**Tongue-and-groove pliers, medium size**

**Who and why**
- Plumbers, mechanics and householders need one pair of adjustable pliers to grip nuts, fittings and pipe of many sizes, then turn them.
- Much of the work is against walls and in corners, so knuckles must stay clear.

**What it must do**
- Grip work from 10 mm across up to 1¼-inch steel pipe (42.4 mm outside), held at mid-jaw with the jaws within 6° of parallel.
- Close at the tips on thin strip.
- Change size by hand, without tools, and hold that size under load.
- Multiply a squeeze at the handle ends at least 4 times at mid-jaw.
- Bite steel pipe for years: teeth at least 45 HRC.

**Loads**
- 400 N squeeze at the handle ends, with the work at mid-jaw: no permanent bend.
- 100 N sideways on one handle end: no permanent bend.

**Size and mass**
- At most 300 mm long at any size setting, jaws parallel, to fit a tool drawer.
- Jaws at most 13 mm thick; nothing thicker than 18 mm.
- Jaws parallel, at any setting: at most 90 mm across both handles, and the handles never touch.
- At most 450 g.

**Environment**
- Damp, grit and oily hands. Comfortable to squeeze. No electrical insulation is claimed.

**Volume and cost**
- 200,000 a year.
- Factory cost of 15 US dollars or less.

**The maker**
- A general hand-tool and hardware manufacturer with moulding, casting, sheet-metal, machining, forging, welding, heat-treatment and finishing departments. Stockists supply common metals, plastics and standard fasteners; outside firms do plating and coating.

The designer's answer:

**What the brief means in forces**

I put the middle of the lower jaw's teeth 37 mm from the pivot, measured along the jaw, and the handle ends about 185 mm from it. A 400 N squeeze then gives 400 × 185 / 37 = 2.0 kN at the jaw. The hand adds about 0.3 kN in the same direction, so the joint holds 2.3 kN along its line of adjustment. Only about 270 N acts across that line.

The sideways case is 100 N × 185 mm = 18.5 Nm, which tries to pry the halves apart.

**Choosing the joint**

1. **Two halves lapped side by side.** The alternative is a box joint, with one half passing through the other. At the 13 mm jaw limit, a 7 mm shank and two 0.15 mm gaps would leave two cheeks of 2.85 mm, and a deep closed opening to cut. A single lap needs one cheek and open faces, which suits the cost aim. The jaws are 11.2 mm thick.

2. **An uneven split: 7 mm of shank, 4.05 mm of cheek, 0.15 mm of play.** The grooves are 2.9 mm deep and leave 4.1 mm of steel at the middle of the loaded wall. An even split would leave about 2.6 mm there.

3. **Seven settings, 6.8 mm apart.** Work midway between settings tilts the jaws by 3.4 mm at 37 mm, or 5.2°. The 6° limit allows a pitch of 7.8 mm. At 6.8 mm, five settings would just cover the range; two more leave room at both ends. Seven give parallel openings from 8.9 to 49.7 mm, and the tips meet at 10°.

4. **Undercut flanks that hook.** The tongue stands on the cheek and the grooves cross the shank. The loaded flanks lean 8°, so a squeeze draws the halves together and doesn't push the rivet's heads off. Tongue and ridge share a 15.3 mm radius. They overlap by 1.85 mm on both sides of the slot, about 13 mm² in all: 2.3 kN / 13 mm² = 180 MPa.

5. **Swing open to reset.** The tongue is an arc about the pivot, so it runs round in its groove. By 79° from parallel it has left the ridges and stands over a low flange 4.3 mm thick. Two walls on the tongue half stop the shank at 83°. The user opens to the stop, slides and closes.

**Keeping the pivot flat**

6. **A rivet.** An M8 hexagon screw with a thin nut adds 5.3 + 4 mm, making 20.5 mm against the 18 mm limit. The rivet's heads add 2.8 and 2.3 mm, for 16.3 mm. Its 7.8 mm shank runs in an 8 × 49 mm slot. At the end settings it has 0.2 mm left to slide, while the tongue has 0.1 mm of flank play, so the tongue takes the load first.

**Halves that survive the squeeze**

7. **Forged C45 steel, 50 HRC throughout.** Cutting from plate would mean milling every step and rounding both handles. At 200,000 a year, dies pay. One hardening serves teeth, flanks and handles. At this hardness I take a yield of about 1,400 MPa.
   - Shank through a groove and the slot: 2 kN at 35 mm from the section's centre, with a second moment of about 4,200 mm⁴, gives about 220 MPa with the direct pull. The pull also runs about 3.5 mm off the middle of the thinned section, which adds up to about 160 MPa. The groove roots raise this; I estimate 600 MPa, still to be tested.
   - Channel half's neck, 4.8 mm thick and about 13.5 mm wide, with rounded edges: 400 N × 142 mm / 131 mm³ = 430 MPa. It is low so that the cheek passes over the grip at the widest setting.
   - Cheek, sideways: 100 N × 165 mm / 54 mm³ = 310 MPa. The grooved shank takes much the same moment; the stress at its groove roots has still to be worked out.

8. **Teeth that bite either way.** Each jaw has eleven 90° gaps at 2.2 mm pitch, with 0.3 mm lands. If one crest takes everything, it sees 2,000 / (0.3 × 11.2) = 600 MPa.

**Hands and walls**

9. **Jaws at 45° and 38° to their handles.** This offset lets the handles stand away from a wall. With the jaws parallel, the handles spread by 7°. Their last 48 mm bends inward and then flares, which limits the span and keeps the hand on.

10. **Moulded soft grips.** A pushed-on sleeve comes loose once it slips, because the handle narrows toward its end. TPE of about 80 Shore A is moulded over a primed handle, 1.2 mm thick at the sides and 1.5 mm on the faces.

**Making the pieces**

- **Both halves:** drop forged from bar, with 5° of draft, 1.5 mm edge radii and 1.1 mm of stock on the head's faces. The slot is sunk from both sides and pierced in the forge, leaving 1.5 mm a side to mill. This saves cutting time.
- **Grooves:** one arc repeated seven times, with the cutter leaning 8°.
- **Tongue and rivet hole:** cut in one holding, to keep them concentric.
- **Teeth:** broached straight through, after tumbling, so that they stay sharp.
- **Finish:** hardened, outer faces ground, oiled. There is no plating, for cost.
- **Rivet:** cold headed from 23MnB4 wire. The sliding length is induction hardened to 34 HRC; the tail stays soft.
- **Grips:** gated at the tip, with withdrawing pins to centre the handle.
- **Bought in:** bar, wire, TPE, primer and oil. There are no bought components.

**Putting it together**

1. Degrease and prime each finished handle, and mould its grip.
2. Lay the halves together, with the tongue in a groove and the hole over the slot.
3. Push the rivet through from the channel half's outer face.
4. Spin its tail into the tapered hole on a stepped anvil, which sets the 0.15 mm play.
5. Work all seven settings and check that the tips meet.

**Check against the brief**

| Target | Verdict |
|---|---|
| 10 to 42.4 mm, within 6° | Met at mid-jaw: 5.2° at worst. Work held nearer the throat tilts the jaws more |
| Tips close on strip | Met at the first setting; a wedge stays open behind them |
| Reset without tools | Met. There is no detent, so the user may have to feel for a groove |
| Setting holds under load | To be tested |
| Force multiplied 4 times | Met: (182 − 14) / 37 = about 4.5 at the widest setting, where the channel handle is shortest from the pivot. Friction at the tongue lowers this, but it stays above 4 up to a coefficient of about 0.2 |
| 400 N squeeze, 100 N sideways | To be tested; nominal stresses are above |
| Teeth 45 HRC | Met by specification: 50 HRC. Years of wear on pipe aren't shown; that needs a life test |
| 300 mm long | Met: about 270 mm at the widest setting |
| Jaws 13 mm, overall 18 mm | Met: 11.2 and 16.3 mm |
| Span 90 mm, handles apart | Met: about 81 mm at most, about 7 mm apart at least |
| 450 g | About 390 g estimated; to be weighed |
| Clear knuckles, comfort | To be tested in the hand |
| Damp, grit and oil | To be tested; the oil film needs renewing, and grip adhesion relies on the primer |
| 15 dollars | Not costed; that has to be done before release. Forged slot, single hardening, no plating and a plain rivet serve it |
| 200,000 a year | Dies, broaches and moulds suit it; output to be proved |

Some weak spots stay open. The teeth are no harder than the handles. The laps aren't ground after hardening, so distortion can use up play: it must be measured on the first hardened pairs, and the laps ground if they bind. The tongue's undercut root stays as the cutter leaves it, until its notch stress is worked out and, if need be, a radius added. The forging preform and the mould's withdrawing pins still have to be proved.

design.py (build123d, millimetres) builds the pieces and their assembly, and ends with product, the parts list, where each made piece names the folder of its shop programs. Its other words: bodies: what moves as one, the first standing still; joins: how the copies of a body hold; joints: a tree, each at 0 in the pose drawn; after: joints that move first; holds_by: the pair that keeps a setting, or hand, or load; stops: copies that meet at the end of a range; order: each copy with the way it comes from, and how far; show: about six seconds of the product at work; stands: false if it is held, hung or bolted down; set: formed after fitting; yearly: how many are made in a year; spec: the ratings, loads, sizes and flows of such a product; turn: leaves its place by turning.

FILE: design.py
"""Tongue-and-groove pliers with straight jaws: two forged halves, a rivet and two grips."""
from collections import namedtuple
from functools import cache
from math import cos, radians, sin, tan

from build123d import *


# Each half lies on its outer face (z = 0), with its handle along +X and the pivot at the origin.
THICK = 11.2  # jaws and joint
SHANK_T, END_PLAY = 7, 0.15  # the channel half's share of the joint, and its play under the rivet's head
CHEEK_T = THICK - SHANK_T - END_PLAY
HANDLE_TOP, END_TOP, END_LOW = 9.5, 8, 0.5  # a handle thins toward its end
CHANNEL_COLLAR, TONGUE_COLLAR = 36, 38  # where the grips begin
RAMP_FROM, RAMP_TO, BLEND_R = 5, 13, 6  # a handle thickens on a ramp, the channel half's just inside its collar
FAR = 200  # beyond either end of a half

# Forging
PARTING, DRAFT, EDGE_R, STEP_R = 2.5, 5, 1.5, 3
STOCK, WALL_STOCK = 1.1, 1.5  # on the faces of the head, and on the teeth and the slot
SUNK, PAD_RAMP = 0.2, 4  # a handle lies below the machined outer face and ramps up to it
LOW_NECK, NECK_RAMP = 5, 12  # on the channel half, so that the cheek passes over the grip at the widest setting

# Jaws, in axes with the teeth along X
TOOTH_GAPS, TOOTH_PITCH, TOOTH_LAND, TOOTH_ROOT_R = 11, 2.2, 0.3, 0.3
UPPER_TEETH, LOWER_TEETH, LOWER_TIP = 47, -17.7, -51.5
MOUTH = 20  # free room before the teeth
FLANK = 30  # steps, unloaded flanks and the slot's bevel, from upright
LEAN = tan(radians(FLANK))

# Laps, along the handles
UPPER_STEP, FACET_W, FACET = -42.5, 3, 30  # a steep facet behind the upper jaw, then a gentle one, from level
KNEE_Z = SHANK_T + FACET_W * tan(radians(FACET))
KNEE_X = UPPER_STEP + (THICK - KNEE_Z) * LEAN
FACET_FOOT = KNEE_X + FACET_W
LOWER_STEP, LAP_FROM, LAP_TO = -29.5, -26, 24  # the tongue half has its full depth on both sides of its lap
LAP_END_R, LAP_ROOT_R = 4, 1  # where that lap runs into jaw and handle, and under the walls along the shank

# Tongue and rivet hole
UNDERCUT = 8  # the loaded flanks draw the halves together
FLANK_R, FLANK_PLAY = 15.3, 0.1  # tongue and ridge share one radius, so that they bear all along
TONGUE_W, TONGUE_H = 4.1, 2  # its section, outward from the loaded flank's root
SPINE_R, TONGUE_FROM, TONGUE_ARC, TONGUE_END_R = 17.2, 203, 56, 2.2  # its plan: it bears on both sides of the slot for a whole setting either way
HOLE_D, TAPER_DEPTH = 7.9, 2  # the hole widens toward the outer face and locks the rivet
TAPER_D = HOLE_D + 2 * TAPER_DEPTH * tan(radians(UNDERCUT))

# Shank, in the upper jaw's axes: the slot lies along Y
SETTINGS, PITCH = 7, 6.8  # four channels lie under the cheek
TRAVEL = (SETTINGS - 1) * PITCH
PIVOTS = [TRAVEL / 2 - i * PITCH for i in range(SETTINGS)]
SHANK_HALF, THROAT_X = 10.5, -13
FLANGE_T, FLANGE_END, FLANGE_R = 4.3, 41, 3  # the flange is level with the channels' floors and takes the pull off their roots
SLOT_W, SLOT_L, SLOT_R = 8, 49, 3  # its ends just clear the rivet while the tongue bears, and line the tongue up with the end channels
CHANNEL_W, CHANNEL_ARC = 2.9, 120  # a channel's floor, outward from its loaded wall
CHANNEL_DEPTH, ROOT_R = 2.9, 0.5  # at the middle of the loaded wall
WALL_Y = FLANK_R - FLANK_PLAY - (CHANNEL_DEPTH + END_PLAY) * tan(radians(UNDERCUT))  # from a pivot to the foot of its loaded wall

# Rivet: a plain shank, set on a stepped anvil that keeps the end play
RIVET_D = SLOT_W - 0.2
SLIDE = (SLOT_L - RIVET_D) / 2
BACK_HEAD_D, BACK_HEAD_H, BACK_RIM = 15, 2.8, 1
HEAD_D, HEAD_H, HEAD_RIM = 10.5, 2.3, 0.6
PIP_D, PIP_DEPTH = 1, 0.2

GRIP_WALL, GRIP_FACE, GRIP_R, COLLAR_R = 1.2, 1.5, 3, 0.6
NUB_R, NUB_X, NUB_Y = 1.5, 0.5, 6.5  # the nub at a grip's tip, from its handle's end and back

# Outlines on the parting plane, as corners (x, y, radius): a head in its jaw's axes, a handle from its end and its back
HOOK = [
    (SHANK_HALF, -25, 52), (SHANK_HALF, 43.5, 32), (-10.5, 62.5, 30), (-32.5, 62, 33), (-46.5, 53.5, 16),
    (-50.5, UPPER_TEETH - WALL_STOCK, 2.5), (-21, UPPER_TEETH - WALL_STOCK, 2.5), (-18.5, 48.5, 2.5), (THROAT_X, 48.5, 3.5)]
CHEEK = [
    (23, 10, 42), (-5, 13, 13), (-22, -3.5, 29), (-43, -5.5, 14), (LOWER_TIP - WALL_STOCK, -15, 2.5),
    (LOWER_TIP - WALL_STOCK, LOWER_TEETH - WALL_STOCK, 2.5), (-24, LOWER_TEETH - WALL_STOCK, 3), (-18, -15, 4), (-1, -21.5, 22)]
HANDLE = [(-48, 0, 120), (-19.5, 6, 55), (-0.5, 3.5, 2.7), (0.5, 9.2, 2.7), (-18, 12.8, 60), (-46.5, 7, 75)]
UPPER_ANGLE, CHANNEL_BACK, CHANNEL_END = 45, -24.6, 182
LOWER_ANGLE, TONGUE_BACK, TONGUE_END = -38, -20.5, 187
CHANNEL_HEEL = THROAT_X / cos(radians(UPPER_ANGLE)) - CHANNEL_BACK * tan(radians(UPPER_ANGLE))
TONGUE_HEEL, HEEL_R = -3, 6

# The pliers lie at the fourth setting, closed past parallel; the pivot's angles count from there.
HEADING, PAST_PARALLEL = -25.5, 5
GRIPS_MEET, TIPS_MEET, TONGUE_CLEAR, WIDE_OPEN = -9, -5, 84, 88
OPEN_ANGLE = LOWER_ANGLE - PAST_PARALLEL + WIDE_OPEN  # of the wide open shank, on the tongue half
HAND_FORCE = 400


def turned(corners, angle):
    c, s = cos(radians(angle)), sin(radians(angle))
    return tuple((x * c - y * s, x * s + y * c, r) for x, y, r in corners)


def handle(heel, back, end):
    return ((heel, back, HEEL_R), *((end + x, back + y, r) for x, y, r in HANDLE))


# The necks' inner faces as forged, as corners (x, z, radius) from handle to lap
CHANNEL_NECK = (
    (CHANNEL_COLLAR + RAMP_TO, HANDLE_TOP, BLEND_R), (CHANNEL_COLLAR + RAMP_FROM, LOW_NECK, BLEND_R),
    (CHANNEL_COLLAR, LOW_NECK, BLEND_R), (CHANNEL_COLLAR - NECK_RAMP, SHANK_T + STOCK, BLEND_R))
TONGUE_NECK = ((LAP_TO + RAMP_TO - RAMP_FROM, HANDLE_TOP, BLEND_R), (LAP_TO, CHEEK_T + STOCK, BLEND_R))

Half = namedtuple("Half", "outline lap jaw_angle teeth_y first_gap tip brow collar_x neck nub")
CHANNEL = Half(
    turned(HOOK, UPPER_ANGLE) + handle(CHANNEL_HEEL, CHANNEL_BACK, CHANNEL_END), SHANK_T, UPPER_ANGLE, UPPER_TEETH,
    first_gap=-22.5, tip=None, brow=UPPER_STEP + STOCK, collar_x=CHANNEL_COLLAR, neck=CHANNEL_NECK,
    nub=(CHANNEL_END + NUB_X, CHANNEL_BACK + NUB_Y, PARTING))
TONGUE = Half(
    turned(CHEEK, LOWER_ANGLE) + handle(TONGUE_HEEL, TONGUE_BACK, TONGUE_END), CHEEK_T, LOWER_ANGLE, LOWER_TEETH,
    first_gap=-26.4, tip=LOWER_TIP, brow=LOWER_STEP, collar_x=TONGUE_COLLAR, neck=TONGUE_NECK,
    nub=(TONGUE_END + NUB_X, TONGUE_BACK + NUB_Y, PARTING))
SHANK = Rot(Z=UPPER_ANGLE)


def rounded(corners):
    """The face inside corners (x, y, radius)."""
    with BuildSketch() as sketch:
        with BuildLine():
            FilletPolyline([c[:2] for c in corners], radius=[c[2] for c in corners], close=True)
        make_face()
    return sketch.face()


def tapered(plan, height):
    """A plan on the parting plane, extruded up or down with draft."""
    with BuildPart() as body:
        extrude(Pos(Z=PARTING) * plan, amount=height, dir=(0, 0, 1))
        draft(body.faces().filter_by(Plane.XY, reverse=True), Plane((0, 0, PARTING), z_dir=(0, 0, height)), DRAFT)
    return body.part


def drafted(plan, side, radius):
    """A body drafted both ways from its plan, cut to its side view and rounded along its walls."""
    with BuildPart() as body:
        add([tapered(plan, THICK), tapered(plan, -THICK)])
        extrude(Plane.XZ * side, amount=FAR, both=True, mode=Mode.INTERSECT)
        walls = body.faces().filter_by(lambda f: 0.01 < abs(f.normal_at().Z) < 0.2).edges()
        flats = body.faces().filter_by(lambda f: abs(f.normal_at().Z) > 0.2).edges()
        fillet([e for e in walls if e in flats], radius)
    return body.part


@cache
def forging(half):
    """A half as it leaves the dies, with stock on both faces of its head."""
    top, pad, run_out = THICK + STOCK, half.lap + STOCK, half.collar_x + 1
    side = [
        (-FAR, -STOCK, 0), (run_out - PAD_RAMP, -STOCK, BLEND_R), (run_out, SUNK, BLEND_R), (FAR, END_LOW, 0), (FAR, END_TOP, 0),
        *half.neck, (half.brow + (top - pad) * LEAN, pad, STEP_R), (half.brow, top, STEP_R), (-FAR, top, 0)]
    return drafted(rounded(half.outline), rounded(side), EDGE_R)


def window():
    """The slot as forged: sunk from both sides, which bevels its rim, and pierced."""
    with BuildPart() as cut:
        with BuildSketch(Plane(SHANK).offset(PARTING)):
            RectangleRounded(SLOT_W - 2 * WALL_STOCK, SLOT_L - 2 * WALL_STOCK, SLOT_R - WALL_STOCK)
        extrude(amount=SHANK_T, both=True, taper=-FLANK)
    return cut.part


def mouth(half):
    """The room before a jaw, in its axes: a row of 90 degree gaps between two lands, and the lower jaw's square tip."""
    y, flank = half.teeth_y, (TOOTH_PITCH - TOOTH_LAND) / 2
    gaps = [half.first_gap - i * TOOTH_PITCH for i in range(TOOTH_GAPS)]
    rear, front = gaps[0] + 2 * TOOTH_PITCH, gaps[-1] - 4 * TOOTH_PITCH
    corners = [(front, y - MOUTH, 0), (rear, y - MOUTH, 0), (rear, y, 0)]
    for x in gaps:
        corners += [(x + flank, y, 0), (x, y + flank, TOOTH_ROOT_R), (x - flank, y, 0)]
    corners += [(half.tip, y, 0), (half.tip, y + THICK, 0), (front, y + THICK, 0)] if half.tip else [(front, y, 0)]
    return rounded(corners)


@cache
def machined(half):
    """The forging with its faces and its teeth cut."""
    with BuildPart() as part:
        add(forging(half))
        Box(2 * FAR, 2 * FAR, THICK, align=(Align.CENTER, Align.CENTER, Align.MIN), mode=Mode.INTERSECT)
        extrude(Rot(Z=half.jaw_angle) * mouth(half), amount=FAR, both=True, mode=Mode.SUBTRACT)
    return part.part


def channel():
    """The channel of the middle setting. Its axis leans toward the jaw, which undercuts the loaded wall."""
    high, outer = 2 * CHANNEL_DEPTH, FLANK_R + CHANNEL_W
    with BuildPart() as cut:
        with BuildSketch(Plane.YZ):
            Polygon((FLANK_R, 0), (outer, 0), (outer + high * LEAN, high), (FLANK_R, high), align=None)
            fillet(vertices().group_by(Axis.Y)[0], ROOT_R)
        revolve(revolution_arc=CHANNEL_ARC)
    return Pos(0, WALL_Y, SHANK_T - CHANNEL_DEPTH) * Rot(X=-UNDERCUT) * Pos(Y=-FLANK_R) * Rot(Z=-CHANNEL_ARC / 2) * cut.part


def make_channel_half():
    with BuildPart() as rebate:  # leaves the low flange along the throat, over which the tongue slides
        with BuildSketch(Plane(SHANK).offset(FLANGE_T)), Locations((-SHANK_HALF, FLANGE_END)):
            RectangleRounded(3 * FLANGE_R, 2 * FLANGE_END, FLANGE_R, align=(Align.MAX, Align.MAX))
        extrude(amount=THICK)
        fillet(rebate.edges().group_by(Axis.Z)[0], LAP_ROOT_R)
    with BuildPart() as part:
        add(machined(CHANNEL))
        with BuildSketch(Plane.XZ):  # the two facets and the lap
            Polygon((UPPER_STEP, THICK), (KNEE_X, KNEE_Z), (FACET_FOOT, SHANK_T), (CHANNEL_COLLAR, SHANK_T), (CHANNEL_COLLAR, THICK), align=None)
        extrude(amount=FAR, both=True, mode=Mode.SUBTRACT)
        add([rebate.part, window()], mode=Mode.SUBTRACT)
        with BuildSketch(Plane(SHANK)):
            RectangleRounded(SLOT_W, SLOT_L, SLOT_R)
        extrude(amount=THICK, mode=Mode.SUBTRACT)
        with Locations([SHANK * Pos(Y=y) for y in PIVOTS]):
            add(channel(), mode=Mode.SUBTRACT)
    return part.part


def trough(start, end, root):
    """A cut across the tongue half, down to its lap."""
    section = rounded([(start, CHEEK_T, root), (end, CHEEK_T, root), (end, 2 * THICK, 0), (start, 2 * THICK, 0)])
    return extrude(Plane.XZ * section, amount=FAR, both=True, mode=Mode.PRIVATE)


def make_tongue_half():
    top, outer = CHEEK_T + TONGUE_H, FLANK_R + TONGUE_W
    with BuildPart() as tongue:
        with BuildSketch(Plane.XZ):
            Polygon((FLANK_R, CHEEK_T), (outer, CHEEK_T), (outer - TONGUE_H * LEAN, top),
                    (FLANK_R - TONGUE_H * tan(radians(UNDERCUT)), top), align=None)
        revolve()
        with BuildSketch():  # round ends lead it into a channel
            with BuildLine(mode=Mode.PRIVATE):
                spine = CenterArc((0, 0), SPINE_R, TONGUE_FROM, TONGUE_ARC)
            SlotArc(spine, 2 * TONGUE_END_R)
        extrude(amount=THICK, mode=Mode.INTERSECT)
    with BuildPart() as part:
        add(machined(TONGUE))
        add(trough(LAP_FROM, LAP_TO, LAP_END_R), mode=Mode.SUBTRACT)
        # The wide open shank slides between these two walls, which end the swing alike at every setting
        add(Rot(Z=OPEN_ANGLE) * trough(THROAT_X, SHANK_HALF, LAP_ROOT_R), mode=Mode.SUBTRACT)
        add(tongue.part)
        Hole(HOLE_D / 2)
        Cone(TAPER_D / 2, HOLE_D / 2, TAPER_DEPTH, align=(Align.CENTER, Align.CENTER, Align.MIN), mode=Mode.SUBTRACT)
    return part.part


def sleeve(half):
    """The outside of a grip, which follows its handle."""
    x = half.collar_x
    ramp = [(at - GRIP_FACE / 3, z + GRIP_FACE, r) for at, z, r in half.neck if at > x]
    side = [(x, SUNK - GRIP_FACE, 0), (FAR, END_LOW - GRIP_FACE, 0), (FAR, END_TOP + GRIP_FACE, 0),
            *ramp, (x, ramp[-1][1] if ramp else HANDLE_TOP + GRIP_FACE, 0)]
    with BuildSketch() as plan:
        add(rounded(half.outline))
        offset(amount=GRIP_WALL)
    with BuildPart() as body:
        add(drafted(plan.face(), rounded(side), GRIP_R))
        fillet(body.faces().sort_by(Axis.X)[0].edges(), COLLAR_R)
        with Locations(half.nub):
            Sphere(NUB_R, rotation=(0, 0, 180))
    return body.part


def grip(half):
    with BuildPart() as part:
        add(sleeve(half))
        add(machined(half), mode=Mode.SUBTRACT)
    return part.part


def make_channel_grip():
    return grip(CHANNEL)


def make_tongue_grip():
    return grip(TONGUE)


def make_rivet():
    """As set, its tail swollen into the hole; z = 0 is the face of the back head."""
    crown = THICK + HEAD_H
    with BuildPart() as part:
        with BuildSketch(Plane.XZ):
            with BuildLine():
                back = TangentArc((0, -BACK_HEAD_H), (BACK_HEAD_D / 2, -BACK_RIM), tangent=(1, 0))
                dome = TangentArc((0, crown), (HEAD_D / 2, THICK + HEAD_RIM), tangent=(1, 0))
                Polyline(back @ 1, (BACK_HEAD_D / 2, 0), (RIVET_D / 2, 0), (RIVET_D / 2, SHANK_T), (HOLE_D / 2, THICK - CHEEK_T),
                         (HOLE_D / 2, THICK - TAPER_DEPTH), (TAPER_D / 2, THICK), (HEAD_D / 2, THICK), dome @ 1)
                Line(dome @ 0, back @ 0)
            make_face()
            fillet([vertices().sort_by_distance(arc @ 1)[0] for arc in (back, dome)], HEAD_RIM)
            Polygon((0, crown - PIP_DEPTH), (PIP_D / 2, crown), (0, crown), align=None, mode=Mode.SUBTRACT)  # the riveter's centre
        revolve()
    return part.part


CHANNEL_AT = Pos(Z=BACK_HEAD_H) * Rot(Z=HEADING)
TONGUE_AT = CHANNEL_AT * Pos(Z=THICK) * Rot(Z=UPPER_ANGLE + LOWER_ANGLE - PAST_PARALLEL) * Rot(X=180)

if __name__ == "__main__":
    assembly = Compound(children=[
        CHANNEL_AT * make_channel_half(),  # Channel half-1
        CHANNEL_AT * make_channel_grip(),  # Channel grip-1
        TONGUE_AT * make_tongue_half(),  # Tongue half-1
        TONGUE_AT * make_tongue_grip(),  # Tongue grip-1
        CHANNEL_AT * make_rivet(),  # Rivet-1
    ])

product = {
    "name": "Tongue-and-groove pliers",
    "yearly": 200000,
    "pieces": {
        # Nothing is blackened: the unground shank keeps its dark scale from hardening
        "Channel half": {"folder": "channel_half", "material": "steel C45", "finish": "steel", "inside": "blackened steel"},
        "Tongue half": {"folder": "tongue_half", "material": "steel C45", "finish": "steel"},
        "Rivet": {"folder": "rivet", "material": "bolt steel 23MnB4", "finish": "steel", "set": True},
        "Channel grip": {"folder": "channel_grip", "material": "TPE", "finish": "#009fe0 plastic"},
        "Tongue grip": {"folder": "tongue_grip", "material": "TPE", "finish": "#009fe0 plastic"},
    },
    "bodies": {"channel": ["Channel half-1", "Channel grip-1"], "tongue": ["Tongue half-1", "Tongue grip-1", "Rivet-1"]},
    "joins": [["Channel grip-1", "Channel half-1", "overmould"], ["Tongue grip-1", "Tongue half-1", "overmould"],
              ["Rivet-1", "Tongue half-1", "stake"]],
    # The hand holds only the swing; the tongue holds the slide until it has swung clear of the ridges
    # The closing stop is the fourth setting's: the wider ones close a little less, and the first on its tips
    "joints": [{"name": "pivot", "type": "turn-slide", "on": "channel", "moves": "tongue", "at": TONGUE_AT.position,
                "axis": Plane(CHANNEL_AT * SHANK).y_dir, "about": [0, 0, 1], "holds_by": "hand",
                "range": {"slide": [-SLIDE, SLIDE], "turn": [GRIPS_MEET, WIDE_OPEN]}, "after": {"pivot.turn": TONGUE_CLEAR}}],
    "stops": [{"joint": "pivot.slide", "at": -SLIDE, "between": ["Rivet-1", "Channel half-1"]},
              {"joint": "pivot.slide", "at": SLIDE, "between": ["Rivet-1", "Channel half-1"]},
              {"joint": "pivot.turn", "at": GRIPS_MEET, "between": ["Tongue grip-1", "Channel grip-1"]},
              {"joint": "pivot.turn", "at": WIDE_OPEN, "between": ["Tongue half-1", "Channel half-1"]}],
    # The grips are moulded in place on their handles, not pushed on
    "order": [{"group": "channel", "steps": [{"put": ["Channel half-1"]},
                                             {"put": ["Channel grip-1"], "from": Plane(CHANNEL_AT).x_dir, "travel": 150}]},
              {"group": "tongue", "steps": [{"put": ["Tongue half-1"]},
                                            {"put": ["Tongue grip-1"], "from": Plane(TONGUE_AT).x_dir, "travel": 155}]},
              {"put": ["@channel"]},
              {"put": ["@tongue"], "from": [0, 0, 1], "travel": 20},
              {"put": ["Rivet-1"], "from": [0, 0, -1], "travel": 20}],
    "show": [{"move": {"pivot.turn": TONGUE_CLEAR}, "seconds": 1}, {"move": {"pivot.slide": PIVOTS[-1]}, "seconds": 0.6},
             {"move": {"pivot.turn": PAST_PARALLEL}, "seconds": 1}, {"move": {"pivot.turn": TONGUE_CLEAR}, "seconds": 1},
             {"move": {"pivot.slide": PIVOTS[0]}, "seconds": 1}, {"move": {"pivot.turn": TIPS_MEET}, "seconds": 1.4}],
    "stands": False,
    "spec": {"grams": 390, "loads": [{"joint": "pivot.turn", "newtons": HAND_FORCE}]},
}
